**Background**

Drivers of 1:8 radio-controlled trucks want a nitro engine that starts at the trackside by hand, with nothing but a clip-on glow igniter. The product is a single-cylinder, air-cooled two-stroke glow engine with a throttled carburettor, a pull starter and its fixing to the chassis. We expect to sell 20,000 a year.

**Goals**

- Swept volume 4.5 to 4.6 cc, to suit the trucks' tuned exhausts.
- Runs to 30,000 rpm.
- Starts by a hand pull of at least 200 mm, survives pulls of 150 N, and draws its cord back.
- Throttle stroke at most 8 mm and force at most 8 N; it returns to idle by itself. The servo can push 30 N against the stops.
- Idle and mixture are set with a small screwdriver, in the truck.
- At most 550 g, without whatever carries the engine on the chassis.
- At most 145 mm long, 95 mm wide and 135 mm above the chassis, with the starter's handle at rest.

**Constraints**

- Shaft axis 24 mm above the chassis; nothing may reach below the chassis surface.
- M4 chassis screws from below. Behind the shaft's tip, and seen from the front: 41.3 mm and 25.5 right; 40.5 mm and 11.5 left; 92.8 mm and 25.4 to either side.
- Some owners use their own mounts: the bare engine must take four M3 screws, 36 mm across by 21 mm along.
- Flywheel and clutch need a 7 mm collet seat, a 1/4-28 thread and a 5 mm pilot tapped M3, ending 32.5 mm ahead of the front bearing.
- Standard 1/4-32 glow plug; 2 mm bore fuel tube; air filter neck of 14 mm bore; throttle link for a 4.3 mm ball.
- The exhaust leaves to the rear, into a header up to 25 mm across.
- Fuel is methanol with 25% nitromethane and oil, which is the only lubricant. Tracks are dusty and wet.

---

## What 4.6 cc at 30,000 rpm loads

A bore of 18.68 mm and a stroke of 16.6 mm sweep π/4 × 18.68² × 16.6 = 4,549 mm³, or 4.55 cc. I assume a peak pressure of 50 bar, so piston, rod and crankpin carry 5 N/mm² × 274 mm² = 1,370 N. At top dead centre each gram of piston pulls with 0.0083 m × (3,142 rad/s)² × 1.28 = 105 N. The gas load is therefore the larger as long as piston and pin stay under 13 g.

## Choices that fix the layout

| Question | Taken | Weighed against it | Why that loses |
|---|---|---|---|
| Stroke | 16.6 mm | 18 × 18 mm, 4.58 cc | Mean piston speed at 30,000 rpm is 18 m/s, not 16.6 |
| Intake | Through the hollow crankshaft, from the front | Through the rear cover | The starter's 23 mm disc in the 26 mm bore leaves a ring only 1.5 mm wide |
| Piston seal | Close fit in a tapered sleeve | Piston ring | Its ends must be pegged clear of eight ports |
| Fixing | Separate mount | Feet cast on the crankcase | The bare engine must also fit the 36 × 21 mm pattern |
| Starter coupling | One-way bearing and a ratchet that lets go | One-way bearing alone | Its 6 mm shaft would turn with the crank, at 9.4 m/s in its bush |
| Throttle | Slide | Rotary barrel | A slide draws the low-speed needle straight out with it; a barrel needs a cam for that |

## A crankshaft that is also the inlet valve

The shaft runs in a 7 × 19 × 6 bearing in front and a 14 × 25 × 6 behind. A 9.5 mm bore carries the mixture, and a window in the 14 mm journal passes under the carburettor. The crankpin is 5.46 mm thick and hollow for the starter's pin. At the end of its root fillet it sees 1,370 N × 2.0 mm ÷ 15.3 mm³ = 179 MPa, or 322 MPa with the fillet's notch factor of about 1.8; case-hardened 16MnCr5 bears about 500 MPa in reversed bending.

The flywheel's nut clamps the front inner ring alone. The rear shoulder stands 0.3 mm clear of its bearing, so the nut can't load one bearing's balls against the other's.

## Sealing and scavenging without a ring

The brass sleeve narrows by 0.1 mm towards the top and pinches the cold piston by 0.007 mm at top dead centre. The exhaust opens 97° after top dead centre and the transfers at 118°, so the burnt gas has 21° to leave first. At the top of the stroke the skirt still covers the exhaust ports by 0.7 mm.

The button leaves 0.6 mm above the piston. With a clearance volume of about 400 mm³, compression is 4,549 ÷ 400 + 1 = 12.4.

Four M3 screws hold the head. Each takes 1,390 N ÷ 4 = 347 N from the gas, or 69 MPa. Their preload, still to be set, must exceed that when hot. Ten fins 59.5 mm across give about 395 cm²; their diameter leaves a path for a screwdriver to the idle screw.

## Starting from behind, above the chassis

The cord lies on an 11.6 mm radius, so 150 N gives 1.74 N·m. The one-way bearing turns a shaft whose disc catches a sprung pin in the crankpin. That pin takes 1,740 N·mm ÷ 8.3 mm = 210 N, and bends at 210 × 1.1 ÷ 1.39 = 166 MPa. When the engine fires, the pin rides over the disc's ramps and the shaft stays behind. The disc also keeps the rod on its crankpin.

## Three screws and one slide

The throat is 7.5 mm. At idle the slide leaves 0.7 mm open; after 7 mm its face stands 0.2 mm outside the throat. The idle screw's tip runs in a slot of the slide, and so sets idle, limits full throttle and stops the slide turning. The main needle meters all the fuel, and the low-speed needle moves with the slide. O-rings hold all three settings.

Nylon creeps under a clamp, so a metal neck takes the lock pin and a brass insert takes the needle holder's thread.

## Pieces, at 20,000 a year

| Pieces | Material | Process and what it asks |
|---|---|---|
| Mount, crankcase, backplate | Aluminium A380 | Die-cast; draft, stock on seats; then bored and tapped |
| Piston | Aluminium A380 | Die-cast, turned, ground, graded to its sleeve |
| Crankshaft, starter shaft | 16MnCr5 | Turned, milled, case-hardened, ground |
| Wrist pin, drive pin | 100Cr6 | Turned, hardened, ground centreless |
| Sleeve | Brass C360 | Turned, ports milled, bore chromed and honed |
| Rod; its bushes and the starter's | 7075-T6; phosphor bronze | Milled from bar; turned, pressed in |
| Cooling head, button, neck, cord anchor | 6061-T6 | Turned; head and neck anodised |
| Slide | 7075-T6 | Turned, slotted, hard anodised |
| Needles, holder, insert, spray bar, banjo | Brass C360 | Turned from bar |
| Ball collar, idle screw, lock pin | 11SMnPb30 | Turned; chromed or blackened |
| Carburettor body, starter housing, spool | PA6-GF30 | Moulded; draft, even walls, side cores |
| Handle | PA6 | Moulded |
| Boot, exhaust gasket | Silicone | Pressed; thin enough to strip off the core |
| Shim, washers, spring retainer | Copper, aluminium, PET | Blanked |
| Clips, drive and recoil springs | Spring steel | Coiled |

Bought: bearings, roller clutch, glow plug, return spring, cord, guide tube, locating pin, screws, steel washers, nut and O-rings. The O-rings are EPDM, since NBR and FKM swell in nitromethane.

## Getting the rod onto an overhung pin

1. Shrink the bearings into the case, push the crankshaft in from behind and press the sleeve's locating pin into the deck.
2. Join piston and rod. With the sleeve out, lower them in; the piston leans 1.85 mm back and the rod slides 2.5 mm along its pin, so the big end passes the crankpin.
3. Fit sleeve, shim, button, head and plug.
4. Fit drive spring, pin, starter shaft and backplate, then the starter, built up in its housing.
5. Add the exhaust gasket. Fit the built carburettor, tighten its lock pin and screw on the mount.

## Check against the brief

| Target | Verdict |
|---|---|
| 4.5 to 4.6 cc | Met: 4.55 cc |
| 30,000 rpm | To be tested |
| 200 mm pull | Met: 250 mm; starting to be tested |
| 150 N pulls, cord returns | To be tested; only the drive pin is worked out above, and roller clutch, spool and handle must follow |
| Throttle stroke 8 mm | Met: 7 mm |
| Throttle force 8 N, returns to idle | To be tested; estimated at 3.5 to 5.1 N |
| 30 N from the servo | To be tested; the ball's neck sees 30 × 3.8 ÷ 1.05 = 109 MPa; the idle screw's nylon thread is yet to be calculated |
| Set with a screwdriver | To be tested with the truck's air filter on |
| 550 g | To be weighed; estimated at 470 g |
| 145 × 95 × 135 mm | Met: about 127 × 86 × 121 mm, with the handle |
| Nothing below the chassis surface | Met, by 0.5 mm at the starter's lowest corner |
| Shaft axis at 24 mm | Met: 22 mm mount + 2 mm lug |
| Chassis, bare-engine, shaft, plug, fuel, filter and link fits | Met as drawn: M4 at the places given; M3 at 36 × 21 mm; 7 mm, 1/4-28 and 5 mm with M3, ending 32.5 mm ahead; 1/4-32; 3.6 mm barb; 14.6 mm spigot; 4.3 mm ball |
| 25 mm header | Met: 28 mm is clear behind the starter's flange |
| Fuel, dust and water | To be tested, the nylon in methanol above all; its swelling must not use up the slide's play, about 0.05 mm once anodised |
| 20,000 a year | Not shown: the processes suit it, but cycle times need working out; output to be tested |

Weak spots:

- A380 grows slightly more than brass, so the piston's pinch tightens by an estimated 0.01 mm as the engine warms. A390 would ease it; the piston, drawn in A380, must change to it before release.
- The pinch is smaller than the scatter of grinding, so pistons and sleeves are spares only in pairs.
- The big end needs 4.3 mm to pass the crankpin and gets 4.35 mm. Tolerances must secure that, or the crankpin be shortened.
- The starter housing is only 0.9 mm thick beside the cord's window; thicken it, or prove it at 150 N.
- The starter's corner will touch first if the chassis bows. The buyer must say how far it does, or the corner be cut back.

design.py (build123d, millimetres) builds the pieces and their assembly, and ends with product, the parts list, where each made piece names the folder of its shop programs. Its other words: bodies: what moves as one, the first standing still; joins: how the copies of a body hold; joints: a tree, each at 0 in the pose drawn; holds_by: the pair that keeps a setting, or hand, or load; flexible: thin and springy; stops: copies that meet at the end of a range; loops: pins that close a linkage; couples: gears, screws, belts and cables; followers: pushed along until they touch; springs: their two ends; cables: drawn only; order: each copy with the way it comes from, and how far; show: about six seconds of the product at work; stands: false if it is held, hung or bolted down; mounted: what a wall, door or bench holds; comes_out: pulls right out; part_of: the larger machine; in_place: wound, tied or threaded where it sits; yearly: how many are made in a year; spec: the ratings, loads, sizes and flows of such a product; aside: pushed off its place meanwhile; tolerances: datums, sizes and fits that matter, by piece. Part 1 of 2:

FILE: design.py
"""4.6 cc two-stroke glow engine with slide carburettor and recoil starter, on its cast mount.

Stations run from the point where crank and cylinder axes cross: y along the crank, z up the cylinder.
The carburettor's stations run from the point where throat and slide axes cross.
A turned outline is a list of (diameter, station); a third number is the radius of the arc that ends there.
"""
from math import asin, cos, degrees, pi, radians, sin, sqrt, tan

from build123d import *


RUN, TIGHT = 0.04, 0.03  # play of a running fit and interference of a press fit
STRETCH = 0.94  # bore of a rubber sleeve over the diameter that it grips
LEAD_IN = 0.3
COARSE = {2.5: 0.45, 3: 0.5, 4: 0.7}  # ISO metric pitches
CUT = Mode.SUBTRACT

# Crank train
BORE, THROW, ROD_LENGTH = 18.68, 8.3, 30
CRANK_POSE = 25  # degrees past top dead centre, where the rod is fitted
AXIS_HEIGHT = 24

# Mount
FRAME_H, BOSS_H, PAD_D, CHASSIS_SCREW = 6.5, 8.3, 7.4, 4
PEDESTAL_X, PEDESTAL_Y, PEDESTAL_R = (14.7, 21.3), (-15.5, 13.8), (1.5, 3)  # half a diameter of wall round each thread
FRONT_BOSS, SIDE_BOSS, REAR_BOSS = (25.5, -38.2), (-11.5, -39), (25.4, 13.3)
CHASSIS_HOLES = [FRONT_BOSS, SIDE_BOSS, REAR_BOSS, (-REAR_BOSS[0], REAR_BOSS[1])]
FRAME_TAIL = [(23.5, 3.5), (30, 11), (30, 18), (21, 18), (17, 14.6)]
FRAME = [(-14.5, -42.4), (29.7, -42.4), (29.7, -35.5), (23.5, -29), *FRAME_TAIL, *[(-x, y) for x, y in FRAME_TAIL[::-1]], (-23.5, -18)]
FRAME_WINDOW = [(-8, -35.5), (12, -35.5), (14.3, -32), (14.3, 7.5), (-14.3, 7.5), (-14.3, -17)]
MOUNT_HOLES = [(x, y) for x in (18, -18) for y in (-10.5, 10.5)]  # 21 x 36 engine pattern
EJECTOR_PAD, EJECTOR_D, FOOT_R = (14.3, -38.7), 4, 1.2

# Crankcase
NOSE, NOSE_BACK, BARREL_FRONT, CASE_BACK, DECK = -47, -39.5, -19, 15.5, 46
NOSE_D, NOSE_FACE_D, WAIST_D, BARREL_D, CYLINDER_D = 25, 24, 19, 31, 30
LUG_SPAN, LUG_UNDER, LUG_TOP = 45.9, -2, 3
FLANK_X = 14.6  # the case is milled flat between the pedestals
CASE_FIN_D, CASE_FIN_TIP, CASE_FIN_ROOT = 41.2, 0.9, 2
CASE_FINS = [24.4 + 4.25 * i for i in range(5)]
FRONT_FINS = [15 + 3.1 * i for i in range(3)]
NOSE_RIBS = [(5.5, 10), (1.8, 5.5), (-2, 0.4), (-5.5, -4.8)]  # height at the nose, height at the barrel
FRONT_BEARING, REAR_BEARING = (7, 19, 6), (14, 25, 6)  # bore, outside, width
REAR_SEAT, CHAMBER_FRONT, CHAMBER_D, SLEEVE_D, BORE_FOOT = -17.5, -11.5, 26, 22.5, 4
JOURNAL_D, FRONT_SEAT = REAR_BEARING[0], NOSE + FRONT_BEARING[2]
FRONT_RELIEF, REAR_RELIEF = (16, FRONT_SEAT + 1), (22, REAR_SEAT - 0.5)  # clear of the inner rings
CHANNEL_D, CHANNEL_OFFSET = 14, 6.5  # transfer channels
CHANNELS = [(CHANNEL_OFFSET, 0, 10, 33), (-CHANNEL_OFFSET, 0, 10, 33), (0, -CHANNEL_OFFSET, 14, 30.5)]  # x, y, floor, and roof level with the ports
STUB_Z, STUB_D, STUB_END, STUB_GROOVE = 31.5, 17, 29.5, (15.6, 25, 27.5)
EXHAUST = [(13.4, STUB_END), (12.6, 7)]
HEAD_SCREWS = [(x, y) for x in (10.6, -10.6) for y in (10.6, -10.6)]
PLATE_SCREWS = [(x, y) for x in (11.7, -11.7) for y in (11.7, -11.7)]
DOWEL_D, DOWEL_Y, DOWEL_LENGTH, DOWEL_FOOT = 2.5, -13.4, 5, DECK - 3.7
DOWEL_HOLE_D = DOWEL_D - 0.02
CARB_LEAN, CARB_FOOT, CARB_RISE = 30, -23.2, 33
SOCKET_D, SOCKET_TOP, SOCKET_FLOOR, NECK_D, INTAKE_D = 17, 21, 12.5, 13, 9
LOCK_D, LOCK_OFFSET, LOCK_RISE, LOCK_BOSS_D, LOCK_HALF = 4, 7.6, 17, 7.6, 8

# Crankshaft: 5 mm clutch pilot tapped M3, 1/4-28 UNF for the flywheel nut, 7 mm collet seat
SHAFT_TIP, PILOT_END, THREAD_END, PILOT_D, NUT_THREAD = NOSE - 32.5, -65.3, -56, 5, (6.35, 25.4 / 28)
WEB_D, WEB_FRONT, WEB_BACK, CRANKPIN_D, CRANKPIN_END = 24.6, -9, -2.5, 5.5, 2.1
ROOT_R = 0.5  # ground fillet between crankpin and web
REAR_SHOULDER = CHAMBER_FRONT + 0.3  # clear of the rear bearing, so that the front one alone locates the crank
GAS_D, GAS_END = 9.5, -32
WINDOW, WINDOW_FLOOR, WINDOW_LEAD = (-32, -22), 3.2, 45  # rotary valve
CUTAWAY_R, CUTAWAY_AT, CUTAWAY_FLOOR = 10, (10.5, 13.4), WEB_FRONT - 0.5  # leaves a counterweight for a third of the piston's mass
DRIVE_PIN_D, DRIVE_PIN_LENGTH, DRIVE_FLOOR = 2.5, 6, -7.8

# Sleeve, piston and rod
SLEEVE_FOOT, FLANGE_D, FLANGE_TOP, SHIM_T = 17, 25.5, DECK + 1.5, 0.2
PORT_R = 1.4
# Ports of the +x half: bearing on the bore, bearing of the cutter, angle at which the gas rises, top, height, width
PORTS = [(69, 90, 0, 35.8, 5, 5.7),  # exhaust
         (12, 35, 15, 33.2, 3.6, 4.2), (-24, 5, 15, 33.2, 3.6, 4),  # transfers, aimed at the wall opposite the exhaust
         (-72, -72, 55, 33, 3.2, 4.4)]  # boost, aimed at the plug
PISTON_D, CROWN, SKIRT, BAND = BORE, 8, -8.4, 5.5  # it seals at the band, and is eased above for the hot crown
PISTON_ROOM, BOSS_GAP, BOSS_W, BOSS_FOOT = [(16.4, SKIRT), (15.4, 5.5)], 9.4, 7, -3.4  # with the sleeve out, piston and rod shift 4.4 and leave the crankpin together
OIL_GROOVES = [(PISTON_D - 0.4, z, z + 0.5) for z in (2.8, 4)]
WRIST_D, WRIST_HALF, WRIST_BORE = 4, 7.9, 2
CLIP_WIRE, CLIP_D, CLIP_ARC, TANG_R, TANG_BEND, TANG = 0.3, 4.3, 260, 0.9, 130, 0.8
CLIP_GROOVE = (WRIST_HALF + 0.1, WRIST_HALF + 0.5)
ROD_W, SHANK_T, SHANK_W, EYE_D, BUSH_D, OIL_HOLE_D = 4.4, 2.8, 4.4, (9, 7.6), (6.8, 5.5), 1

# Head
HEAD_D, HEAD_FIN_T, HEAD_CORE_D, HEAD_FOOT_D = 59.5, 1.3, 32, 38
HEAD_FINS = [49.4, *(54.5 + 4.5 * i for i in range(3)), *(68.4 + 5.5 * i for i in range(6))]  # undersides; the upper fins stand wider apart
HEAD_TOP, HEAD_SEAT, SCREW_WELL_D = HEAD_FINS[-1] + HEAD_FIN_T, HEAD_FINS[1] + HEAD_FIN_T, 6.5
WELL_D, WELL_FLOOR, BUTTON_TOP, BOSS_D, PLUG_SEAT = 20, 54, 51, 12, 54.5
SQUISH, BOWL_D, BOWL_TOP, BOWL_R = THROW + ROD_LENGTH + CROWN + 0.6, 12, 49.6, 7
PLUG_THREAD, WASHER_T = (6.35, 25.4 / 32), 0.5  # 1/4-32 UNEF glow plug

# Starter
DISC_D, DISC_FACE, DISC_BACK, STARTER_D, STARTER_END = 23, CRANKPIN_END + 0.5, 6.3, 6, 34.5
RAMP_W, RAMP_DEPTH, RAMP_LENGTH, RAMP_START, RAMP_WAY = 4, 1.2, 4, 0.7, -110
SPIGOT_FACE, PLATE_BACK, STARTER_BUSH_D, PLATE_GROOVE = 6.8, 20, 8, (23.5, 12.4, 14.4)
PLATE_SIDE = [(-15.3, 17.3), (-1, 17.3), (10, 24.3)]  # (up, right), repeated four times round
SCREW_SINK = PLATE_BACK - 2.7
STARTER_SCREWS = [(-19.5, 8.3), (-8.3, -19.5), (18.3, -10.8)]  # the last leaves room for a header 28 across
HOUSING_D, HOUSING_FLANGE, HOUSING_BACK, HOUSING_WALL = 34, 23.5, 37.5, 1.8
SPOOL_ROOM_D, SPRING_ROOM_D, RETAINER_SEAT = 30.4, 27, 31.7
SPOOL_D, DRUM_D, SPOOL_FRONT, SPOOL_BACK, CHEEK_T, HUB_D, HUB_END = 29.4, 22, 20.3, 30.4, 1.4, 9.6, 35.4
CLUTCH_AF, CLUTCH_LENGTH, KNOT_W, KNOT_WALL, CORD_HOLE = 12, 8, 3.4, 1.4, (1.6, 24.5)
STRIP_T, STRIP_W, SPIRAL_R, SPIRAL_STEP, SPIRAL_HALVES, HOOK_R, HOOK_LEGS = 0.2, 3.4, 5.2, 0.28, 26, 1, (0.8, 1.2)
CORD_Y, CORD_D, PULL = 26.5, 1.2, 250
CORD_R = (DRUM_D + CORD_D) / 2
CORD_TURNS = PULL / (2 * pi * CORD_R)  # in one layer; the cord ends a turn before the spring is solid
OUTLET_AT, OUTLET_LEAN, OUTLET_D = (21.8, 15.5), 22, 9
TUBE_D, TUBE_BORE, TUBE_SEAT, TUBE_R, TUBE_BEND, TUBE_TAIL = 4.8, 2.5, 4, 130, 9, 12.5
STEM_D, STEM_LENGTH, GRIP_D, GRIP_LENGTH, GRIP_TURN = 7.4, 30, 10, 54.5, -47
ANCHOR_D, ANCHOR_LENGTH, ANCHOR_Z = 4, 9, 2.2

# Carburettor
THROAT_D, MOUTH_D, MOUTH, SPIGOT_D, FILTER_SEAT, IDLE_GAP, TRAVEL = 7.5, 12.6, 20, 14.6, 13, 0.7, 7
SHOULDER, NECK_END = SOCKET_TOP - CARB_RISE, SOCKET_FLOOR - CARB_RISE + 0.2
FLANGE_BACK, NECK_STUB, NECK_BORE = SHOULDER + 0.8, (11.5, -7.8), 8  # the metal neck takes the lock pin
NECK_RING, NECK_RING_AT, FLOOR_RING, SMALL_RING, RING_GROOVE, RING_SQUEEZED = 11.5, -13.3, 10.5, 2.5, 1.4, 0.75
SLIDE_D, SLIDE_FLOOR, SLIDE_FACE, SLIDE_BACK, SLIDE_STEM_D, SLIDE_END = 13, -4.8, IDLE_GAP - THROAT_D / 2, 15, 7, 29
CUFF, CUFF_D, BODY_END, FAR_END = 9.3, 16.6, 15.5, -22.5
CUFF_GROOVE, STEM_GROOVE = (15.2, CUFF, 11.5), (5.9, 20.3, 22)  # they hold the boot's beads
HOLDER_X, HOLDER_Y, HOLDER_BOSS_D, HOLDER_BOSS, HOLDER_FOOT, HOLDER_TOP, HOLDER_AF = -13, 1.8, 9, 12.2, 5.5, 34.5, 7
BANJO_D, BANJO_H, BANJO_BORE, BANJO_TURN, NIPPLE_END = 8, 5, 4.1, 22, 11.5  # nipple for 2 mm fuel tube
HOLDER_SEAT = HOLDER_BOSS + BANJO_H + 2 * WASHER_T
BANJO_Z = (HOLDER_BOSS + HOLDER_SEAT) / 2
NEEDLE_BORE, NEEDLE_THREAD, NEEDLE_RING, SLOT_W, SLOT_DEPTH = 5.2, (4, 0.5), 3.5, 1, 1.2
MAIN_RING, LOW_RING, IDLE_RING, BAR_RINGS = 30.7, 24.5, 15.1, (-16.6, -8)
SMALL_BORE, LOW_BORE, LOW_RING_D = 4.2, 4.7, 3  # seats of the idle screw's and the low-speed needle's O-rings, and the latter's bore
BAR_D, BAR_SEAT_D, BAR_STEP, BAR_TIP, JET_D, FEED_D = 4, 5, -10.8, -0.5, 1.6, 1.2  # stepped, so that no O-ring passes the feed hole
IDLE_X, IDLE_ROLL, IDLE_LEAN, IDLE_TOP, IDLE_BOSS_D = 10.2, 45, 30, 17.2, 6.6  # the screw points at the slide's axis; a driver passes between air filter and head
IDLE_BALL, IDLE_PIN_D, IDLE_STEP, GUIDE_W, GUIDE_FLOOR = 5.7, 2.3, 13.2, 2.4, 2.9
INSERT_D, INSERT_FOOT, INSERT_FLANGE = 6, 4.5, (7, HOLDER_BOSS - 0.8)  # the banjo is clamped between brass faces
COLLAR_D, COLLAR_W, BALL_D, BALL_REACH, BALL_NECK, BALL_LEAN = 10.8, 6.8, 4.3, 10.6, (2.2, 6.8), 38
COLLAR_X = SLIDE_END - COLLAR_W / 2
POST_X, POST_D, HOOK_Z = -20, 3.2, 8
COIL_WIRE, COIL_R, COIL_TURNS = 0.55, 2.2, 48
COIL_PATH = [(-17, -4.4, 11.8), (-8.5, -8, 11.8), (0, -10.9, 12.6), (6.5, -10.4, 11.4), (13, -8.5, 9.5)]
LEG_BEND = (21, -5.4, 8.7)  # the long leg clears the boot

ALONG_X, ALONG_Y = Rot(0, 90, 0), Location(Plane((0, 0, 0), (0, 0, 1), (0, 1, 0)))  # ALONG_Y: own x is up
SOCKET = Pos(0, CARB_FOOT, 0) * Rot(CARB_LEAN, 0, 0)
LOCK = SOCKET * Pos(0, LOCK_OFFSET, LOCK_RISE) * ALONG_X
STUB = Pos(0, 0, STUB_Z) * ALONG_Y
IDLE_AXIS = Pos(IDLE_X, 0, 0) * Rot(-IDLE_ROLL, -IDLE_LEAN, 0)
OUTLET = Pos(OUTLET_AT[1], OUTLET_AT[0], CORD_Y) * Rot(0, 0, OUTLET_LEAN) * ALONG_X


def turned(outline):
    """The solid of a turned outline, about z."""
    points = [(0, outline[0][1]), *outline, (0, outline[-1][1])]
    with BuildPart() as part:
        with BuildSketch(Plane.XZ):
            with BuildLine():
                for (d0, z0, *_), (d1, z1, *arc) in zip(points, points[1:] + points[:1]):
                    if arc:
                        RadiusArc((d0 / 2, z0), (d1 / 2, z1), arc[0])
                    elif (d0, z0) != (d1, z1):
                        Line((d0 / 2, z0), (d1 / 2, z1))
            make_face()
        revolve(axis=Axis.Z)
    return part.part


def rod(d, start, end):
    return turned([(d, start), (d, end)])


def on_ball(d, chord, centre=0, side=1):
    """The point of a turned outline where a ball of diameter d is chord across."""
    return chord, centre + side * sqrt(d * d - chord * chord) / 2


def groove(root, start, end, outer=70):
    with BuildPart() as part:
        add(rod(outer, start, end))
        add(rod(root, start, end), mode=CUT)
    return part.part


def ring_groove(ring_bore, at):
    """Root, start and end of the groove for an O-ring of 1 mm cord."""
    return ring_bore, at - RING_GROOVE / 2, at + RING_GROOVE / 2


def lead_in(d, at, into):
    """Outline of the 30 degree mouth of a bore that an O-ring enters; into is +1 or -1."""
    return [(d + 2 * LEAD_IN, at), (d, at + into * LEAD_IN / tan(radians(30)))]


def drilled(d, start, end):
    """Outline of a blind hole with its drill point."""
    return [(d, start), (d, end), (0, end + 0.3 * d * (1 if end > start else -1))]


def tapped(d, start, end):
    """Outline of a blind thread, drilled three pitches deeper."""
    return [(d, start), (d, end), *drilled(d - COARSE[d], end, end + 3 * COARSE[d] * (1 if end > start else -1))]


def prism(points, start, end, radius=0, lean=0, plane=Plane.XY):
    """A polygon with round corners, drawn from start to end along the plane's normal and narrowing by the draft angle lean."""
    way = plane.z_dir * (1 if end > start else -1)
    with BuildPart() as part:
        with BuildSketch(plane.offset(start)) as sketch:
            Polygon(*points, align=None)
            if radius:
                fillet(sketch.vertices(), radius)
        extrude(amount=abs(end - start), dir=way)
        if lean:
            draft(part.faces().filter_by(lambda f: abs(f.normal_at().dot(way)) < 0.5), Plane(plane.offset(start).origin, z_dir=way), lean)
    return part.part


def box(x0, x1, y0, y1):
    return [(x0, y0), (x1, y0), (x1, y1), (x0, y1)]


def web(start, end, heights, t=1.7):
    """An upright gusset on the mount's frame, between two places, with its height at each."""
    way = Vector(*end) - Vector(*start)
    foot = FRAME_H - 1
    with BuildPart() as part:
        add(prism([(0, foot), (way.length, foot), (way.length, heights[1]), (0, heights[0])], -t / 2, t / 2, plane=Plane.XZ))
        draft(part.faces().filter_by(lambda f: abs(f.normal_at().Z) < 0.01), Plane.XY.offset(foot), 1)
        fillet(part.edges().filter_by(lambda e: e.center().Z > foot + 0.1), 0.5)
    return part.part.moved(Location(Plane((*start, 0), way, (0, 0, 1))))


PEDESTAL_H = AXIS_HEIGHT + LUG_UNDER
MOUNT_THREAD = (3, PEDESTAL_H, PEDESTAL_H - 8)


def mount_casting(stock=0):
    with BuildPart() as frame:
        add(prism(FRAME, -stock, FRAME_H, 4, 1.5))
        fillet(frame.edges().group_by(Axis.Z)[-1], 0.5)
        add(prism(FRAME_WINDOW, FRAME_H, -stock, 2, 2.5), mode=CUT)
    with BuildPart() as part:
        with BuildSketch(Plane.XY.offset(FRAME_H - 1)) as pedestal:
            Polygon(*box(*PEDESTAL_X, *PEDESTAL_Y), align=None)
            for end, radius in zip((0, -1), PEDESTAL_R):
                fillet(pedestal.vertices().group_by(Axis.Y)[end], radius)
        extrude(amount=PEDESTAL_H + stock - FRAME_H + 1, taper=1)
        with BuildSketch(Plane.XZ):  # blend at the pedestal's foot
            with Locations((PEDESTAL_X[1], FRAME_H)):
                Rectangle(2 * FOOT_R - 0.2, 2 * FOOT_R - 0.2)
                with Locations((FOOT_R - 0.1, FOOT_R - 0.02)):
                    Circle(FOOT_R, mode=CUT)
        extrude(amount=-PEDESTAL_Y[0] - PEDESTAL_R[0])
        add(web((19.8, 0), (28.2, 11.8), (18.5, BOSS_H - 0.5)))
        add(web((18.5, 12.2), (26, 17), (19, BOSS_H - 0.5)))
        with Locations(REAR_BOSS):
            add(turned([(PAD_D + 0.3, FRAME_H - 1), (PAD_D, BOSS_H)]))
        mirror(about=Plane.YZ)
        add(frame.part)
        add(web((17.8, -14.5), (17.8, -36), (19.5, FRAME_H + 0.8), 2.2))
        add(web((-18.3, -14.5), (-11.8, -34), (19.5, FRAME_H + 0.8), 2.2))
        with Locations(SIDE_BOSS):
            add(turned([(8.8, -stock), (8.4, FRAME_H)]))
        with Locations(FRONT_BOSS, SIDE_BOSS):
            add(turned([(PAD_D + 0.3, FRAME_H - 1), (PAD_D, BOSS_H - 0.5), (PAD_D - 1, BOSS_H, -0.55)]))
        with Locations(EJECTOR_PAD):
            add(turned([(EJECTOR_D + 0.4, FRAME_H - 0.1), (EJECTOR_D, FRAME_H + 0.3)]))
        dip = [(-4.5, FRAME_H + 0.5), (-2, FRAME_H - 1.8), (9, FRAME_H - 1.8), (11, FRAME_H + 0.5)]  # under the crankcase's nose
        add(prism(dip, 34, 44, plane=Plane.XZ), mode=CUT)
    return part.part


def make_mount():
    with BuildPart() as part:
        add(mount_casting())
        with Locations(*MOUNT_HOLES):
            add(turned(tapped(*MOUNT_THREAD)), mode=CUT)
        with Locations(*CHASSIS_HOLES):
            add(rod(CHASSIS_SCREW, 0, PEDESTAL_H), mode=CUT)
    return part.part


def case_fin(z, d):
    return turned([(SLEEVE_D, z - CASE_FIN_ROOT / 2), (d, z - CASE_FIN_TIP / 2), (d, z + CASE_FIN_TIP / 2), (SLEEVE_D, z + CASE_FIN_ROOT / 2)])

def case_outside(stock=0):
    """The crankcase as the two die halves form it; they part on the plane of both axes."""
    half = LUG_SPAN / 2
    cone = [(NOSE_D - 0.4, NOSE_BACK - 0.5), (BARREL_D - 0.4, BARREL_FRONT + 0.5)]
    with BuildPart() as ribs:
        for front, back in NOSE_RIBS:
            ends = [(NOSE_BACK - 2, front), (BARREL_FRONT + 2, back)]
            add(prism([(y, z - 0.95) for y, z in ends] + [(y, z + 0.95) for y, z in ends[::-1]], 0, 16, 0, 1.5, Plane.YZ))
        add(ALONG_Y * turned(cone), mode=Mode.INTERSECT)
    with BuildPart() as part:
        add(ribs.part)
        add(prism(box(7.6, CASE_BACK + 2, -15.9, 15.9), 0, 15, 0, 2, Plane.YZ))  # pad for the backplate's screws
        fillet(part.edges().filter_by(GeomType.LINE).filter_by(lambda e: e.center().X > 14.9 and abs(e.center().Z) > 15), 3)
        for z in FRONT_FINS:
            add(prism(box(-24, -8, z - 0.8, z + 0.8), 0, 13, 0, 1.2, Plane.YZ) & prism([(-9, -23.5), (11, -21), (12.6, -4), (-9, -4)], 0, DECK, 6))
        add(prism(box(CARB_FOOT, BARREL_FRONT + 1, 9, FRONT_FINS[0]), 0, 6, 0, 2, Plane.YZ))  # ties the socket to the barrel
        lug = [(12, LUG_UNDER - 2 * stock), (half, LUG_UNDER - stock), (half, LUG_TOP - 0.6), (half - 0.6, LUG_TOP - 0.05), (12, LUG_TOP + 0.07)]
        add(prism(lug, -15.2, 19, plane=Plane.XZ) & prism([(12, -18.8), (half, -15.7), (half, 14.6), (12, 15.2)], -5, 5))
        mirror(about=Plane.YZ)
        with Locations(ALONG_Y):
            add(turned([(NOSE_FACE_D, NOSE - stock), (NOSE_FACE_D, NOSE), (NOSE_D, NOSE + 4), (NOSE_D, NOSE_BACK), (WAIST_D, NOSE_BACK + 1),
                        (WAIST_D + 1, BARREL_FRONT - 2.5), (BARREL_D - 2, BARREL_FRONT - 1), (BARREL_D, BARREL_FRONT + 0.5, -1.6), (BARREL_D, CASE_BACK + 2)]))
        add(prism(box(-30, 30, -30, 30), CASE_BACK + stock, 30).moved(ALONG_Y), mode=CUT)
        add(rod(CYLINDER_D, 0, CASE_FINS[0]))
        add(prism([(7, -12.8), (16, -8.3), (16, 8.3), (7, 12.8), (-7, 12.8), (-16, 8.3), (-16, -8.3), (-7, -12.8)], 0, CASE_FINS[0], 3))  # bulges over the transfer channels
        add(prism([(15.5, -13.8), (15.5, 13.8), (0, 15.4), (-15.5, 13.8), (-15.5, -13.8), (0, -15.4)], CASE_FINS[0], DECK - 1, 6))
        for z, width in zip(CASE_FINS, (16.9, 17.9)):  # the two lowest fins are narrow and reach further back
            add(case_fin(z, 47) & prism([(width, -19.5), (width, 21.5), (0, 22.5), (-width, 21.5), (-width, -19.5), (0, -20.8)], 0, DECK, 13))
        for z in CASE_FINS[2:]:
            add(case_fin(z, CASE_FIN_D))
        add(turned([(SLEEVE_D, DECK - 1.8), (CASE_FIN_D, DECK - 1.2), (CASE_FIN_D, DECK + stock)]))
        root, start, end = STUB_GROOVE
        with Locations(STUB):
            add(turned([(STUB_D, 8), (STUB_D, start), (root, start), (root, end), (STUB_D, end), (STUB_D, STUB_END)]))
        with Locations(SOCKET):
            add(rod(SOCKET_D, 5, SOCKET_TOP + stock))
        with Locations(LOCK):
            add(turned([(LOCK_BOSS_D - 0.5, -LOCK_HALF), (LOCK_BOSS_D, 0), (LOCK_BOSS_D - 0.5, LOCK_HALF)]))
    return part.part


FRONT_SEAT_D, REAR_SEAT_D = FRONT_BEARING[1] - 0.02, REAR_BEARING[1] - 0.024  # tight at running heat, for bearings with C3 play; they drop into the case at 150 C
CASE_FRONT_BORE = [(FRONT_SEAT_D, NOSE), (FRONT_SEAT_D, FRONT_SEAT), (FRONT_RELIEF[0], FRONT_SEAT), FRONT_RELIEF]
CASE_REAR_BORE = [*lead_in(CHAMBER_D, CASE_BACK, -1), (CHAMBER_D, CHAMBER_FRONT), (REAR_SEAT_D, CHAMBER_FRONT), (REAR_SEAT_D, REAR_SEAT), (REAR_RELIEF[0], REAR_SEAT), REAR_RELIEF]
HEAD_THREAD, PLATE_THREAD = (3, DECK, DECK - 7), (2.5, CASE_BACK, CASE_BACK - 5)


def make_crankcase():
    with BuildPart() as part:
        add(case_outside())
        with Locations(ALONG_Y):
            add([turned(CASE_FRONT_BORE), turned(CASE_REAR_BORE), rod(JOURNAL_D, NOSE, 0)], mode=CUT)
            with Locations(*PLATE_SCREWS):
                add(turned(tapped(*PLATE_THREAD)), mode=CUT)
        add(rod(SLEEVE_D, BORE_FOOT, DECK), mode=CUT)
        for x, y, floor, roof in CHANNELS:
            add(Pos(x, y) * rod(CHANNEL_D, floor, roof), mode=CUT)
        for side in (1, -1):
            add(prism(box(side * FLANK_X, side * LUG_SPAN, -25, 20), LUG_UNDER, -20), mode=CUT)
        add(STUB * turned(EXHAUST), mode=CUT)
        with Locations(SOCKET):
            add([turned([*lead_in(NECK_D, SOCKET_TOP, -1), (NECK_D, SOCKET_FLOOR)]), rod(INTAKE_D, 1, SOCKET_TOP)], mode=CUT)
        add(LOCK * rod(LOCK_D, -LOCK_HALF, LOCK_HALF), mode=CUT)
        with Locations(*HEAD_SCREWS):
            add(turned(tapped(*HEAD_THREAD)), mode=CUT)
        with Locations(*MOUNT_HOLES):
            add(rod(3.4, LUG_UNDER, LUG_TOP + 1), mode=CUT)
        add(Pos(0, DOWEL_Y) * turned(drilled(DOWEL_HOLE_D, DECK, DOWEL_FOOT - 0.6)), mode=CUT)
    return part.part


PILOT_LAND_D, FRONT_LAND_D, REAR_LAND_D = (d - 0.01 for d in (PILOT_D, FRONT_BEARING[0], REAR_BEARING[0]))  # g5 seats: crank and clutch bearings slide by hand, and the flywheel's nut clamps the front ring
CRANK = [(PILOT_D - 0.6, SHAFT_TIP), (PILOT_LAND_D, SHAFT_TIP + 0.3), (PILOT_LAND_D, PILOT_END), (NUT_THREAD[0], PILOT_END + 0.7), (NUT_THREAD[0], THREAD_END),
         (FRONT_LAND_D, THREAD_END + 0.4), (FRONT_LAND_D, FRONT_SEAT), (9.5, FRONT_SEAT), (9.5, FRONT_SEAT + 0.6), (JOURNAL_D - 1, FRONT_SEAT + 0.6),
         (JOURNAL_D - RUN, FRONT_SEAT + 1.2), (JOURNAL_D - RUN, REAR_SEAT - 0.3), (REAR_LAND_D, REAR_SEAT), (REAR_LAND_D, REAR_SHOULDER), (17, REAR_SHOULDER),
         (17, WEB_FRONT), (WEB_D, WEB_FRONT), (WEB_D, WEB_BACK)]
PILOT_THREAD, NUT_RELIEF = (3, SHAFT_TIP, SHAFT_TIP + 7), (5.2, THREAD_END - 1.5, THREAD_END)
PIN_D = CRANKPIN_D - RUN
PIN = [(PIN_D + 2 * ROOT_R, WEB_BACK), (PIN_D, WEB_BACK + ROOT_R, ROOT_R), (PIN_D, CRANKPIN_END - 0.2), (PIN_D - 0.4, CRANKPIN_END)]


def make_crankshaft():
    with BuildPart() as part:
        add(turned(CRANK))
        add(groove(*NUT_RELIEF), mode=CUT)
        with Locations(CUTAWAY_AT, (CUTAWAY_AT[0], -CUTAWAY_AT[1])):
            add(rod(2 * CUTAWAY_R, CUTAWAY_FLOOR, WEB_BACK), mode=CUT)
        with Locations((THROW, 0)):
            add(turned(PIN))
            add(rod(DRIVE_PIN_D, DRIVE_FLOOR, CRANKPIN_END), mode=CUT)
        add([turned(drilled(GAS_D, WEB_BACK, GAS_END)), turned(tapped(*PILOT_THREAD))], mode=CUT)
        add(Rot(0, 0, -WINDOW_LEAD) * prism(box(WINDOW_FLOOR, 10, -10, 10), *WINDOW), mode=CUT)
    return part.part


SLEEVE = [(SLEEVE_D - 0.6, SLEEVE_FOOT), (SLEEVE_D - RUN, SLEEVE_FOOT + 0.6), (SLEEVE_D - RUN, DECK), (FLANGE_D, DECK), (FLANGE_D, FLANGE_TOP)]
SLEEVE_BORE = [(BORE + 1, SLEEVE_FOOT), (BORE + 0.08, SLEEVE_FOOT + 1), (BORE - 0.02, FLANGE_TOP)]  # as honed: cold, it pinches the piston over the last 2 mm of the stroke
NOTCH_D = 3


def port_places():
    """Each port's middle on the bore, with z along its cutter and y up the window, and its width and height."""
    for bearing, aim, rise, top, height, width in PORTS:
        for a, b in ((bearing, aim), (180 - bearing, 180 - aim)):
            middle = Vector(BORE / 2, 0, top - height / 2 / cos(radians(rise))).rotate(Axis.Z, a)
            yield Pos(middle) * Rot(0, 0, b + 90) * Rot(90 + rise, 0, 0), width, height


def make_sleeve():
    with BuildPart() as part:
        add(turned(SLEEVE))
        add(turned(SLEEVE_BORE), mode=CUT)
        for place, width, height in port_places():
            with BuildSketch(Plane(place)):
                RectangleRounded(width, height, PORT_R)
            extrude(amount=6, both=True, mode=CUT)
        add(Pos(0, DOWEL_Y) * rod(NOTCH_D, DECK, FLANGE_TOP), mode=CUT)
    return part.part


PISTON = [(PISTON_D - 0.3, SKIRT), (PISTON_D, SKIRT + 0.2), (PISTON_D, BAND), (PISTON_D - 0.06, CROWN)]


def piston_casting(outline):
    roof = PISTON_ROOM[1][1]
    with BuildPart() as room:
        add(turned([(PISTON_ROOM[0][0], SKIRT - 1), *PISTON_ROOM]))
        fillet(room.edges().group_by(Axis.Z)[-1], 1)
        for side in (1, -1):
            add(prism(box(-BOSS_W / 2, BOSS_W / 2, side * BOSS_GAP / 2, side * BORE), roof, BOSS_FOOT, 1, 1), mode=CUT)
    with BuildPart() as part:
        add(turned(outline))
        add(room.part, mode=CUT)
    return part.part


def make_piston():
    with BuildPart() as part:
        add(piston_casting(PISTON))
        add([groove(*g) for g in OIL_GROOVES], mode=CUT)
        with Locations(Rot(90, 0, 0), Rot(-90, 0, 0)):
            add([rod(WRIST_D, 0, BORE), rod(CLIP_D, *CLIP_GROOVE)], mode=CUT)
    return part.part


def pin_outline(d, start, end, edge=0.3):
    return [(d - 2 * edge, start), (d, start + edge), (d, end - edge), (d - 2 * edge, end)]


def make_tube(outline, bore):
    with BuildPart() as part:
        add(turned(outline))
        add(rod(bore, outline[0][1], outline[-1][1]), mode=CUT)
    return part.part


WRIST_PIN = pin_outline(WRIST_D - 0.03, -WRIST_HALF, WRIST_HALF, 0.2)  # its chamfers wedge the clips into their grooves
WRIST_HOLLOW = (WRIST_BORE, -WRIST_HALF, WRIST_HALF - 1.8)  # blind, so that the crankcase can't blow through it into the exhaust
ROD_BUSHES = [pin_outline(d + TIGHT, -ROD_W / 2, ROD_W / 2, 0.15) for d in BUSH_D]  # they close by 0.015 as they are pressed in, and keep 0.015 to 0.025 of play
BUSH_GROOVES = [(d - 0.3, -0.6, 0.6) for d in BUSH_D]  # oil reaches the bush's hole however it is turned
BUSH_MOUTH = [(CRANKPIN_D + 0.8, -ROD_W / 2), (CRANKPIN_D, 0.4 - ROD_W / 2)]  # clears the crankpin's fillet
STARTER_BUSH = pin_outline(STARTER_BUSH_D + TIGHT, DISC_BACK + 0.1, PLATE_BACK)
DRIVE_TIP = DISC_FACE + RAMP_DEPTH
DRIVE_PIN = pin_outline(DRIVE_PIN_D - 2 * RUN, DRIVE_TIP - DRIVE_PIN_LENGTH, DRIVE_TIP, 0.4)
DRIVE_SPRING = (2.3, 1.8, DRIVE_PIN[0][1] - DRIVE_FLOOR)
ANCHOR = pin_outline(ANCHOR_D, -ANCHOR_LENGTH / 2, ANCHOR_LENGTH / 2)
ANCHOR_GROOVE = (ANCHOR_D - 2, -1.3, 1.3)


def make_wrist_pin():
    with BuildPart() as part:
        add(turned(WRIST_PIN))
        add(turned(drilled(*WRIST_HOLLOW)), mode=CUT)
    return part.part


def make_drive_pin():
    return turned(DRIVE_PIN)


def make_clip():
    with BuildPart() as part:
        with BuildLine():
            ring = CenterArc((0, 0), (CLIP_D - CLIP_WIRE) / 2, 0, CLIP_ARC)
            bend = JernArc(ring @ 1, ring % 1, TANG_R, TANG_BEND)
            Line(bend @ 1, bend @ 1 + (bend % 1) * TANG)  # for the pliers
        with BuildSketch(ring ^ 0):
            Circle(CLIP_WIRE / 2)
        sweep()
    return part.part


def make_rod_bush(end, bore):
    with BuildPart() as part:
        add(turned(ROD_BUSHES[end]))
        add([turned([*bore, (bore[-1][0], ROD_W / 2)]), groove(*BUSH_GROOVES[end]), ALONG_X * rod(OIL_HOLE_D, 0, ROD_W if end else -ROD_W)], mode=CUT)
    return part.part


def make_big_end_bush():
    return make_rod_bush(0, BUSH_MOUTH)


def make_small_end_bush():
    return make_rod_bush(1, [(WRIST_D, -ROD_W / 2)])


def rod_outline():
    with BuildSketch() as sketch:
        Circle(EYE_D[0] / 2)
        with Locations((ROD_LENGTH, 0)):
            Circle(EYE_D[1] / 2)
        Rectangle(ROD_LENGTH, SHANK_W, align=(Align.MIN, Align.CENTER))
        fillet(sketch.vertices().filter_by(lambda v: abs(v.Y) > 1), 4)
    return sketch.sketch


def make_rod():
    with BuildPart() as part:
        extrude(rod_outline(), SHANK_T / 2, both=True)
        for x, eye, bush in zip((0, ROD_LENGTH), EYE_D, BUSH_D):
            with Locations((x, 0)):
                Cylinder(eye / 2, ROD_W)
                Cylinder(bush / 2, ROD_W, mode=CUT)
        with Locations(ALONG_X):
            add([rod(OIL_HOLE_D, -EYE_D[0], 0), rod(OIL_HOLE_D, ROD_LENGTH, ROD_LENGTH + EYE_D[1])], mode=CUT)
    return part.part


SHIM, PLUG_WASHER, BANJO_WASHER = (FLANGE_D, 18.8, SHIM_T), (9, 6.4, WASHER_T), (7, BANJO_BORE, WASHER_T)  # outside, bore, thickness


def make_washer(d, bore, t):
    with BuildPart() as part:
        with BuildSketch():
            Circle(d / 2)
            Circle(bore / 2, mode=CUT)
        extrude(amount=t)
    return part.part


BUTTON = [(BORE - 0.08, SQUISH), (BORE - 0.08, FLANGE_TOP + SHIM_T), (FLANGE_D, FLANGE_TOP + SHIM_T), (FLANGE_D, BUTTON_TOP), (BOSS_D - 0.2, BUTTON_TOP), (BOSS_D - 0.2, PLUG_SEAT)]
BOWL = [(BOWL_D, SQUISH), (PLUG_THREAD[0], BOWL_TOP, -BOWL_R)]


def make_button():
    with BuildPart() as part:
        add(turned(BUTTON))
        add(turned([*BOWL, (PLUG_THREAD[0], PLUG_SEAT)]), mode=CUT)
    return part.part


HEAD_GROOVES = [(HEAD_CORE_D if i else HEAD_FOOT_D, z + HEAD_FIN_T, above) for i, (z, above) in enumerate(zip(HEAD_FINS, HEAD_FINS[1:]))]
HEAD = [(HEAD_D - 1, HEAD_TOP), (HEAD_D, HEAD_TOP - 0.5, 0.5), (HEAD_D, HEAD_FINS[0])]
HEAD_RECESS_D = FLANGE_D + 0.1


def make_head():
    with BuildPart() as part:
        add(turned(HEAD))
        add([groove(*g) for g in HEAD_GROOVES], mode=CUT)
        add([rod(WELL_D, WELL_FLOOR, HEAD_TOP), rod(BOSS_D, BUTTON_TOP, WELL_FLOOR), rod(HEAD_RECESS_D, HEAD_FINS[0], BUTTON_TOP)], mode=CUT)
        with Locations(*HEAD_SCREWS):
            add([rod(SCREW_WELL_D, HEAD_SEAT, HEAD_TOP), rod(3.4, HEAD_FINS[0], HEAD_SEAT)], mode=CUT)
    return part.part


GASKET = [(19.5, 23), (22, 23.8), (22, 30), (20.5, 30.8)]
GASKET_BORE = [(STUB_D * STRETCH, GASKET[0][1]), (STUB_D * STRETCH, STUB_GROOVE[1] + 0.1), (STUB_GROOVE[0] * STRETCH, STUB_GROOVE[1] + 0.4), (STUB_GROOVE[0] * STRETCH, STUB_GROOVE[2] - 0.4),
               (STUB_D * STRETCH, STUB_GROOVE[2] - 0.1), (STUB_D * STRETCH, STUB_END), (13.8, STUB_END), (13.8, GASKET[-1][1])]


def make_gasket():
    with BuildPart() as part:
        add(turned(GASKET))
        add(turned(GASKET_BORE), mode=CUT)
    return part.part


SHANK_D, STARTER_BUSH_BORE = STARTER_D - 0.005, STARTER_D + 0.05  # h5 for the roller clutch, so the play is in the bush
STARTER_SHAFT = [(STARTER_D - 1, STARTER_END), (SHANK_D, STARTER_END - 0.8), (SHANK_D, DISC_BACK), (DISC_D, DISC_BACK), (DISC_D, DISC_FACE)]


def make_starter_shaft():
    with BuildPart() as ramp:
        for z, length in ((DISC_FACE, RAMP_LENGTH), (DRIVE_TIP, 0.01)):
            with BuildSketch(Plane.XY.offset(z)):
                with Locations((RAMP_START + length / 2, 0)):
                    SlotCenterToCenter(length, RAMP_W)
        loft(ruled=True)
    with BuildPart() as part:
        add(turned(STARTER_SHAFT))
        with PolarLocations(THROW, 3):
            add(ramp.part, rotation=(0, 0, RAMP_WAY), mode=CUT)
    return part.part


PLATE = [Vector(*p).rotate(Axis.Z, -90 * i) for i in range(4) for p in PLATE_SIDE]
SPIGOT = [(CHAMBER_D - 1, SPIGOT_FACE), (CHAMBER_D - 0.06, SPIGOT_FACE + 0.8), (CHAMBER_D - 0.06, CASE_BACK)]


def backplate_casting(spigot, stock=0):
    with BuildPart() as recess:
        add(turned([(19, SPIGOT_FACE + 2.7), (20.2, PLATE_BACK)]))
        add(turned([(13.2, SPIGOT_FACE + 2.7), (12, PLATE_BACK)]), mode=CUT)
        fillet(recess.edges().group_by(Axis.Z)[0], 0.8)
    with BuildPart() as part:
        add(prism(PLATE, PLATE_BACK, CASE_BACK - stock, 2.5, 2))
        add(turned(spigot))
        add(recess.part, mode=CUT)
        with Locations(*PLATE_SCREWS):
            add(turned([(4.9, SCREW_SINK), (5.3, PLATE_BACK)]), mode=CUT)
    return part.part


def make_backplate():
    with BuildPart() as part:
        add(backplate_casting(SPIGOT))
        add([groove(*PLATE_GROOVE), rod(STARTER_BUSH_D, SPIGOT_FACE, PLATE_BACK)], mode=CUT)
        for places, d in ((PLATE_SCREWS, 2.9), (STARTER_SCREWS, 2.5)):
            with Locations(*places):
                add(rod(d, CASE_BACK, PLATE_BACK), mode=CUT)
    return part.part


def make_starter_bush():
    return make_tube(STARTER_BUSH, STARTER_BUSH_BORE)


HOUSING_FLOOR = HOUSING_BACK - HOUSING_WALL
HOUSING_ROOM = [(SPOOL_ROOM_D + 0.4, PLATE_BACK), (SPOOL_ROOM_D, RETAINER_SEAT), (SPRING_ROOM_D + 0.2, RETAINER_SEAT), (SPRING_ROOM_D, HOUSING_FLOOR)]

OUTLET_BORE = [(TUBE_D, 0), (TUBE_D - 0.08, -0.5), (TUBE_D - 0.08, -TUBE_SEAT), (3.5, -TUBE_SEAT), (3.4, -7)]
CORD_WINDOW = [(-2, -6), (2.5, -6), (-0.3, -18), (-3.3, -18)]  # the cord runs from the drum to the tube without touching the housing
OUTLET_COLLAR = 4.5
SPIRAL_END, STRIP_MIDDLE = SPIRAL_R + SPIRAL_STEP * SPIRAL_HALVES, (RETAINER_SEAT + HOUSING_FLOOR) / 2
HOOK_FLOOR, HOOK_NOSE, HOOK_HALF = 0.1 - SPOOL_ROOM_D / 2, (-14.3, -0.3), HOOK_R + 0.5  # the spring's outer end is folded back round a nose of the wall
HOOK_POCKET = [(-SPIRAL_END, -HOOK_HALF), (-SPIRAL_END, HOOK_NOSE[1]), HOOK_NOSE, (HOOK_NOSE[0], HOOK_HALF), (HOOK_FLOOR, HOOK_HALF), (HOOK_FLOOR, -HOOK_HALF)]


def cord_window():
    return OUTLET * prism(CORD_WINDOW, CORD_Y - PLATE_BACK + 0.5, -2, 0.5, 0.6, Plane.YZ)


def make_housing():
    depth, r = CORD_Y - PLATE_BACK, OUTLET_D / 2
    with BuildPart() as part:
        add(prism(PLATE, PLATE_BACK, HOUSING_FLANGE, 2.5, 1.5))
        add(turned([(HOUSING_D + 0.3, PLATE_BACK), (HOUSING_D - 0.2, HOUSING_BACK - 1.5), (HOUSING_D - 3.2, HOUSING_BACK, -1.5)]))
        with Locations(OUTLET):
            add(turned([(OUTLET_D - 1, 0), (OUTLET_D - 0.2, -0.4, 0.45), (OUTLET_D, -OUTLET_COLLAR), (OUTLET_D - 3, -20)]))
            add(prism([(-r, -OUTLET_COLLAR), (r, -OUTLET_COLLAR), (r - 1.5, -20), (1.5 - r, -20)], depth, 0, 0, 0.6, Plane.YZ))
        add([turned(HOUSING_ROOM), OUTLET * turned(OUTLET_BORE), cord_window()], mode=CUT)
        add(prism(HOOK_POCKET, RETAINER_SEAT, HOUSING_FLOOR), mode=CUT)
        with Locations(*STARTER_SCREWS):
            add(rod(2.9, PLATE_BACK, HOUSING_FLANGE), mode=CUT)
    return part.part


SPOOL = [(SPOOL_D, SPOOL_FRONT), (SPOOL_D, SPOOL_FRONT + CHEEK_T - 0.3), (DRUM_D, SPOOL_FRONT + CHEEK_T + 0.3), (DRUM_D, SPOOL_BACK - CHEEK_T - 0.3),
         (SPOOL_D, SPOOL_BACK - CHEEK_T + 0.3), (SPOOL_D, SPOOL_BACK), (HUB_D, SPOOL_BACK), (HUB_D - 0.2, HUB_END)]


def make_spool():
    with BuildPart() as part:
        add(turned(SPOOL))
        with BuildSketch(Plane.XY.offset(SPOOL_FRONT)):
            RegularPolygon(CLUTCH_AF / 2 + 0.14, 6, major_radius=False)
        extrude(amount=CLUTCH_LENGTH + 0.2, taper=0.6, mode=CUT)
        add(turned([(STARTER_D + 0.2, SPOOL_FRONT + CLUTCH_LENGTH), (STARTER_D + 0.4, HUB_END)]), mode=CUT)
        add(prism(box(-HUB_D, 0, HOOK_R - 0.5, HOOK_R + 0.5), RETAINER_SEAT, HUB_END), mode=CUT)  # spring's hook
        add(prism(box(-KNOT_W / 2, KNOT_W / 2, 0, DRUM_D / 2 - KNOT_WALL), SPOOL_FRONT, CORD_Y, 0.8, 0.6), mode=CUT)  # pocket for the cord's knot
        add(Pos(0, 0, CORD_HOLE[1]) * Rot(-90, 0, 0) * rod(CORD_HOLE[0], 0, DRUM_D), mode=CUT)
        with PolarLocations(DRUM_D / 2 - 2.5, 5, 150, 300):
            add(turned([(2.6, SPOOL_FRONT), (2.4, SPOOL_FRONT + CLUTCH_LENGTH)]), mode=CUT)  # cored to an even wall
    return part.part


RETAINER = (SPOOL_ROOM_D + 0.1, HUB_D + 0.6, 1)


def make_recoil_spring():
    with BuildPart() as part:
        with BuildSketch():
            with BuildLine():
                path = Line((HOOK_R - SPIRAL_R + HOOK_LEGS[0], HOOK_R), (HOOK_R - SPIRAL_R, HOOK_R))
                path = JernArc(path @ 1, path % 1, HOOK_R, 90)
                for i in range(SPIRAL_HALVES):
                    path = JernArc(path @ 1, path % 1, SPIRAL_R + SPIRAL_STEP * i, 180)
                path = JernArc(path @ 1, path % 1, HOOK_R, -180)
                Line(path @ 1, path @ 1 + (path % 1) * HOOK_LEGS[1])
            trace(line_width=STRIP_T)
        extrude(amount=STRIP_W)
    return part.part


TUBE_TOP = Pos(0, -TUBE_R, 0) * Rot(TUBE_BEND, 0, 0) * Pos(0, TUBE_R, TUBE_TAIL)
HANDLE_SEAT = 6 - STEM_LENGTH


def make_guide_tube():
    with BuildPart() as part:
        with BuildSketch(Plane.XY.offset(-TUBE_SEAT)):
            Circle(TUBE_D / 2)
            Circle(TUBE_BORE / 2, mode=CUT)
        with BuildLine():
            Line((0, 0, -TUBE_SEAT), (0, 0, 0))
            TangentArc((0, 0, 0), (TUBE_TOP * Pos(0, 0, -TUBE_TAIL)).position, tangent=(0, 0, 1))
            Line((TUBE_TOP * Pos(0, 0, -TUBE_TAIL)).position, TUBE_TOP.position)
        sweep()
    return part.part


HANDLE_BORE = [(TUBE_D + 0.4, -STEM_LENGTH), (TUBE_D + 0.2, HANDLE_SEAT), (3.2, HANDLE_SEAT), (2.6, -3), (2.6, 1)]
POCKET_FLOOR = ANCHOR_Z - ANCHOR_D / 2
GRIP_CORES, GRIP_CORE_W, GRIP_CORE_TOP = [(6.8, 15), (16.5, 24.5), (-15, -6.8), (-24.5, -16.5)], 2.6, 2.3  # cored from below


def make_handle():
    r, half = GRIP_D / 2, GRIP_LENGTH / 2
    with BuildPart() as part:
        add(ALONG_X * turned([on_ball(GRIP_D, 1, r - half, -1), (GRIP_D, r - half, -r), (GRIP_D, half - r), (*on_ball(GRIP_D, 1, half - r), -r)]))
        add(turned([(STEM_D - 1.3, -STEM_LENGTH), (STEM_D - 0.3, 0.5 - STEM_LENGTH, -0.55), (STEM_D + 0.2, -9), (GRIP_D - 0.6, -2, 17), (GRIP_D - 0.6, 0)]))
        add(prism(box(-5.2, 5.2, -2.8, 2.8), r + 1, POCKET_FLOOR, 1, 2), mode=CUT)
        add(turned(HANDLE_BORE), mode=CUT)
        for start, end in GRIP_CORES:
            add(prism(box(start, end, -GRIP_CORE_W, GRIP_CORE_W), -r - 1, GRIP_CORE_TOP, 1.5, 1.5), mode=CUT)
    return part.part


def make_anchor():
    with BuildPart() as part:
        add(turned(ANCHOR))
        add(groove(*ANCHOR_GROOVE), mode=CUT)
    return part.part


def make_knot():
    """Two turns of the cord round its anchor."""
    root, r = ANCHOR_GROOVE[0], CORD_D / 2
    return make_tube([(root + 0.7, -CORD_D), (root + 0.7, 0, -r - 0.01), (root + 0.7, CORD_D, -r - 0.01)], root)


AIR_WAY = [(MOUTH_D, MOUTH), (MOUTH_D - 0.3, 14), (THROAT_D + 0.2, 6.8), (THROAT_D, 0), (NECK_BORE, NECK_STUB[1])]
IDLE_SEAT = [*lead_in(SMALL_BORE, IDLE_TOP, -1), (SMALL_BORE, IDLE_STEP)]
BAR_BORE = [*lead_in(BAR_SEAT_D, FAR_END, 1), (BAR_SEAT_D, BAR_STEP), *lead_in(BAR_D, BAR_STEP, 1), (BAR_D, SLIDE_FLOOR)]
FUEL_WELL = [(4, HOLDER_BOSS), (4, INSERT_FOOT), (2.1, INSERT_FOOT), (2, 0)]
FLOOR_RING_SEAT = SOCKET_FLOOR - CARB_RISE + RING_SQUEEZED
NECK = [(FLOOR_RING, NECK_END), (FLOOR_RING, FLOOR_RING_SEAT), (NECK_D - 0.4, FLOOR_RING_SEAT), (NECK_D - RUN, FLOOR_RING_SEAT + 0.3), (NECK_D - RUN, SHOULDER), (SOCKET_D, SHOULDER),
        (SOCKET_D, FLANGE_BACK), (NECK_STUB[0], FLANGE_BACK), NECK_STUB]
NECK_GROOVES = [ring_groove(NECK_RING, NECK_RING_AT), (NECK_STUB[0] - 1, FLANGE_BACK, FLANGE_BACK + 1.4)]  # O-ring, and key for the plastic
INSERT = [(INSERT_D, INSERT_FOOT), (INSERT_D, INSERT_FLANGE[1]), INSERT_FLANGE, (INSERT_FLANGE[0], HOLDER_BOSS)]
INSERT_GROOVE = (INSERT_D - 0.7, INSERT_FLANGE[1] - 2, INSERT_FLANGE[1])  # key for the plastic


def make_grooved(outline, bore, grooves):
    with BuildPart() as part:
        add(make_tube(outline, bore))
        add([groove(*g) for g in grooves], mode=CUT)
    return part.part


def make_neck():
    return make_grooved(NECK, NECK_BORE, NECK_GROOVES)


def make_insert():
    return make_grooved(INSERT, 4, [INSERT_GROOVE])


def idle_boss():
    """A round boss whose flanks run on, with draft, toward the mould's parting."""
    r, along = IDLE_BOSS_D / 2, Plane(IDLE_AXIS).z_dir
    with BuildPart() as part:
        with BuildSketch(Plane(IDLE_AXIS.position, Vector(0, 1, 0).cross(along), along).offset(7)):
            with BuildLine():
                arc = CenterArc((0, 0), r, 3, 174)
                Polyline(arc @ 1, arc @ 1 + (arc % 1) * 5, arc @ 0 - (arc % 0) * 5, arc @ 0)
            make_face()
        extrude(amount=IDLE_TOP - 7)
        fillet(part.faces().sort_by(Axis((0, 0, 0), along))[-1].edges().sort_by(Axis.Y)[1:], 0.7)
        add(prism(box(-10, CUFF - 0.4, -FILTER_SEAT + 0.2, FILTER_SEAT - 0.2), 0, 20, 0, 1, Plane.XZ.reverse()), mode=Mode.INTERSECT)
    return part.part


def carb_outside():
    """The carburettor body as the two mould halves form it; they part on the plane of throat and slide."""
    with BuildPart() as part:
        add(turned([(SPIGOT_D, MOUTH), (SPIGOT_D + 1, MOUTH - 0.8, 1), (SPIGOT_D + 1, MOUTH - 2.5), (SPIGOT_D, MOUTH - 3.2), (SPIGOT_D, FILTER_SEAT), (16, FILTER_SEAT - 0.3), (16, 10.5),
                    (16.6, 10.2), (16.6, -8), (SOCKET_D, -8.2), (SOCKET_D, FLANGE_BACK + 0.3), (SOCKET_D - 0.6, FLANGE_BACK)]))  # spigot for the air filter
        with Locations(ALONG_X):
            add(turned([(8, FAR_END), (9, FAR_END + 0.5), (9, -9), (16, -6.5), (17.4, -5), (17.4, 7.5), (18.4, 8), (18.4, CUFF), (CUFF_D, CUFF), (CUFF_D, BODY_END)]))
            add(groove(*CUFF_GROOVE), mode=CUT)
        add(prism(box(-4.5, 4.5, -5.5, 5.5), 0, 9, 1.5, 2, Plane.XZ))  # name pad
        with Locations((HOLDER_X, HOLDER_Y)):
            add(rod(HOLDER_BOSS_D, 0, INSERT_FLANGE[1]))
            add(prism(box(-HOLDER_BOSS_D / 2, HOLDER_BOSS_D / 2 + 1, -HOLDER_Y, 0), 0, INSERT_FLANGE[1]))  # down to the parting
        with Locations((POST_X, 0)):
            add(turned([(POST_D, 0), (POST_D, HOOK_Z + 0.5), (POST_D + 1.4, HOOK_Z + 0.7), (POST_D + 1.4, HOOK_Z + 1.6)]))
        add(idle_boss())
    return part.part


def make_carb_body():
    with BuildPart() as part:
        add(carb_outside())
        add([turned(AIR_WAY), make_neck(), rod(NECK_BORE, NECK_END, NECK_STUB[1])], mode=CUT)
        with Locations(ALONG_X):
            add([rod(SLIDE_D, SLIDE_FLOOR, BODY_END), turned(BAR_BORE)], mode=CUT)
        with Locations((HOLDER_X, HOLDER_Y)):
            add([make_insert(), turned(FUEL_WELL)], mode=CUT)
        with Locations(IDLE_AXIS):
            add([turned(IDLE_SEAT), rod(3, IDLE_BALL, IDLE_STEP)], mode=CUT)
    return part.part


SLIDE_PLAY = 0.08  # the anodising takes a third of it
SLIDE = [(SLIDE_STEM_D - 0.5, SLIDE_END), (SLIDE_STEM_D - SLIDE_PLAY, SLIDE_END - 0.2), (SLIDE_STEM_D - SLIDE_PLAY, SLIDE_BACK), (SLIDE_D - 0.7, SLIDE_BACK),
         (SLIDE_D - SLIDE_PLAY, SLIDE_BACK - 0.3), (SLIDE_D - SLIDE_PLAY, SLIDE_FACE)]
HEAD_ROOM, SLIDE_STEP, SLIDE_THREAD_END, SLIDE_WAY_D = 26.3, 20.3, 14, 3.5
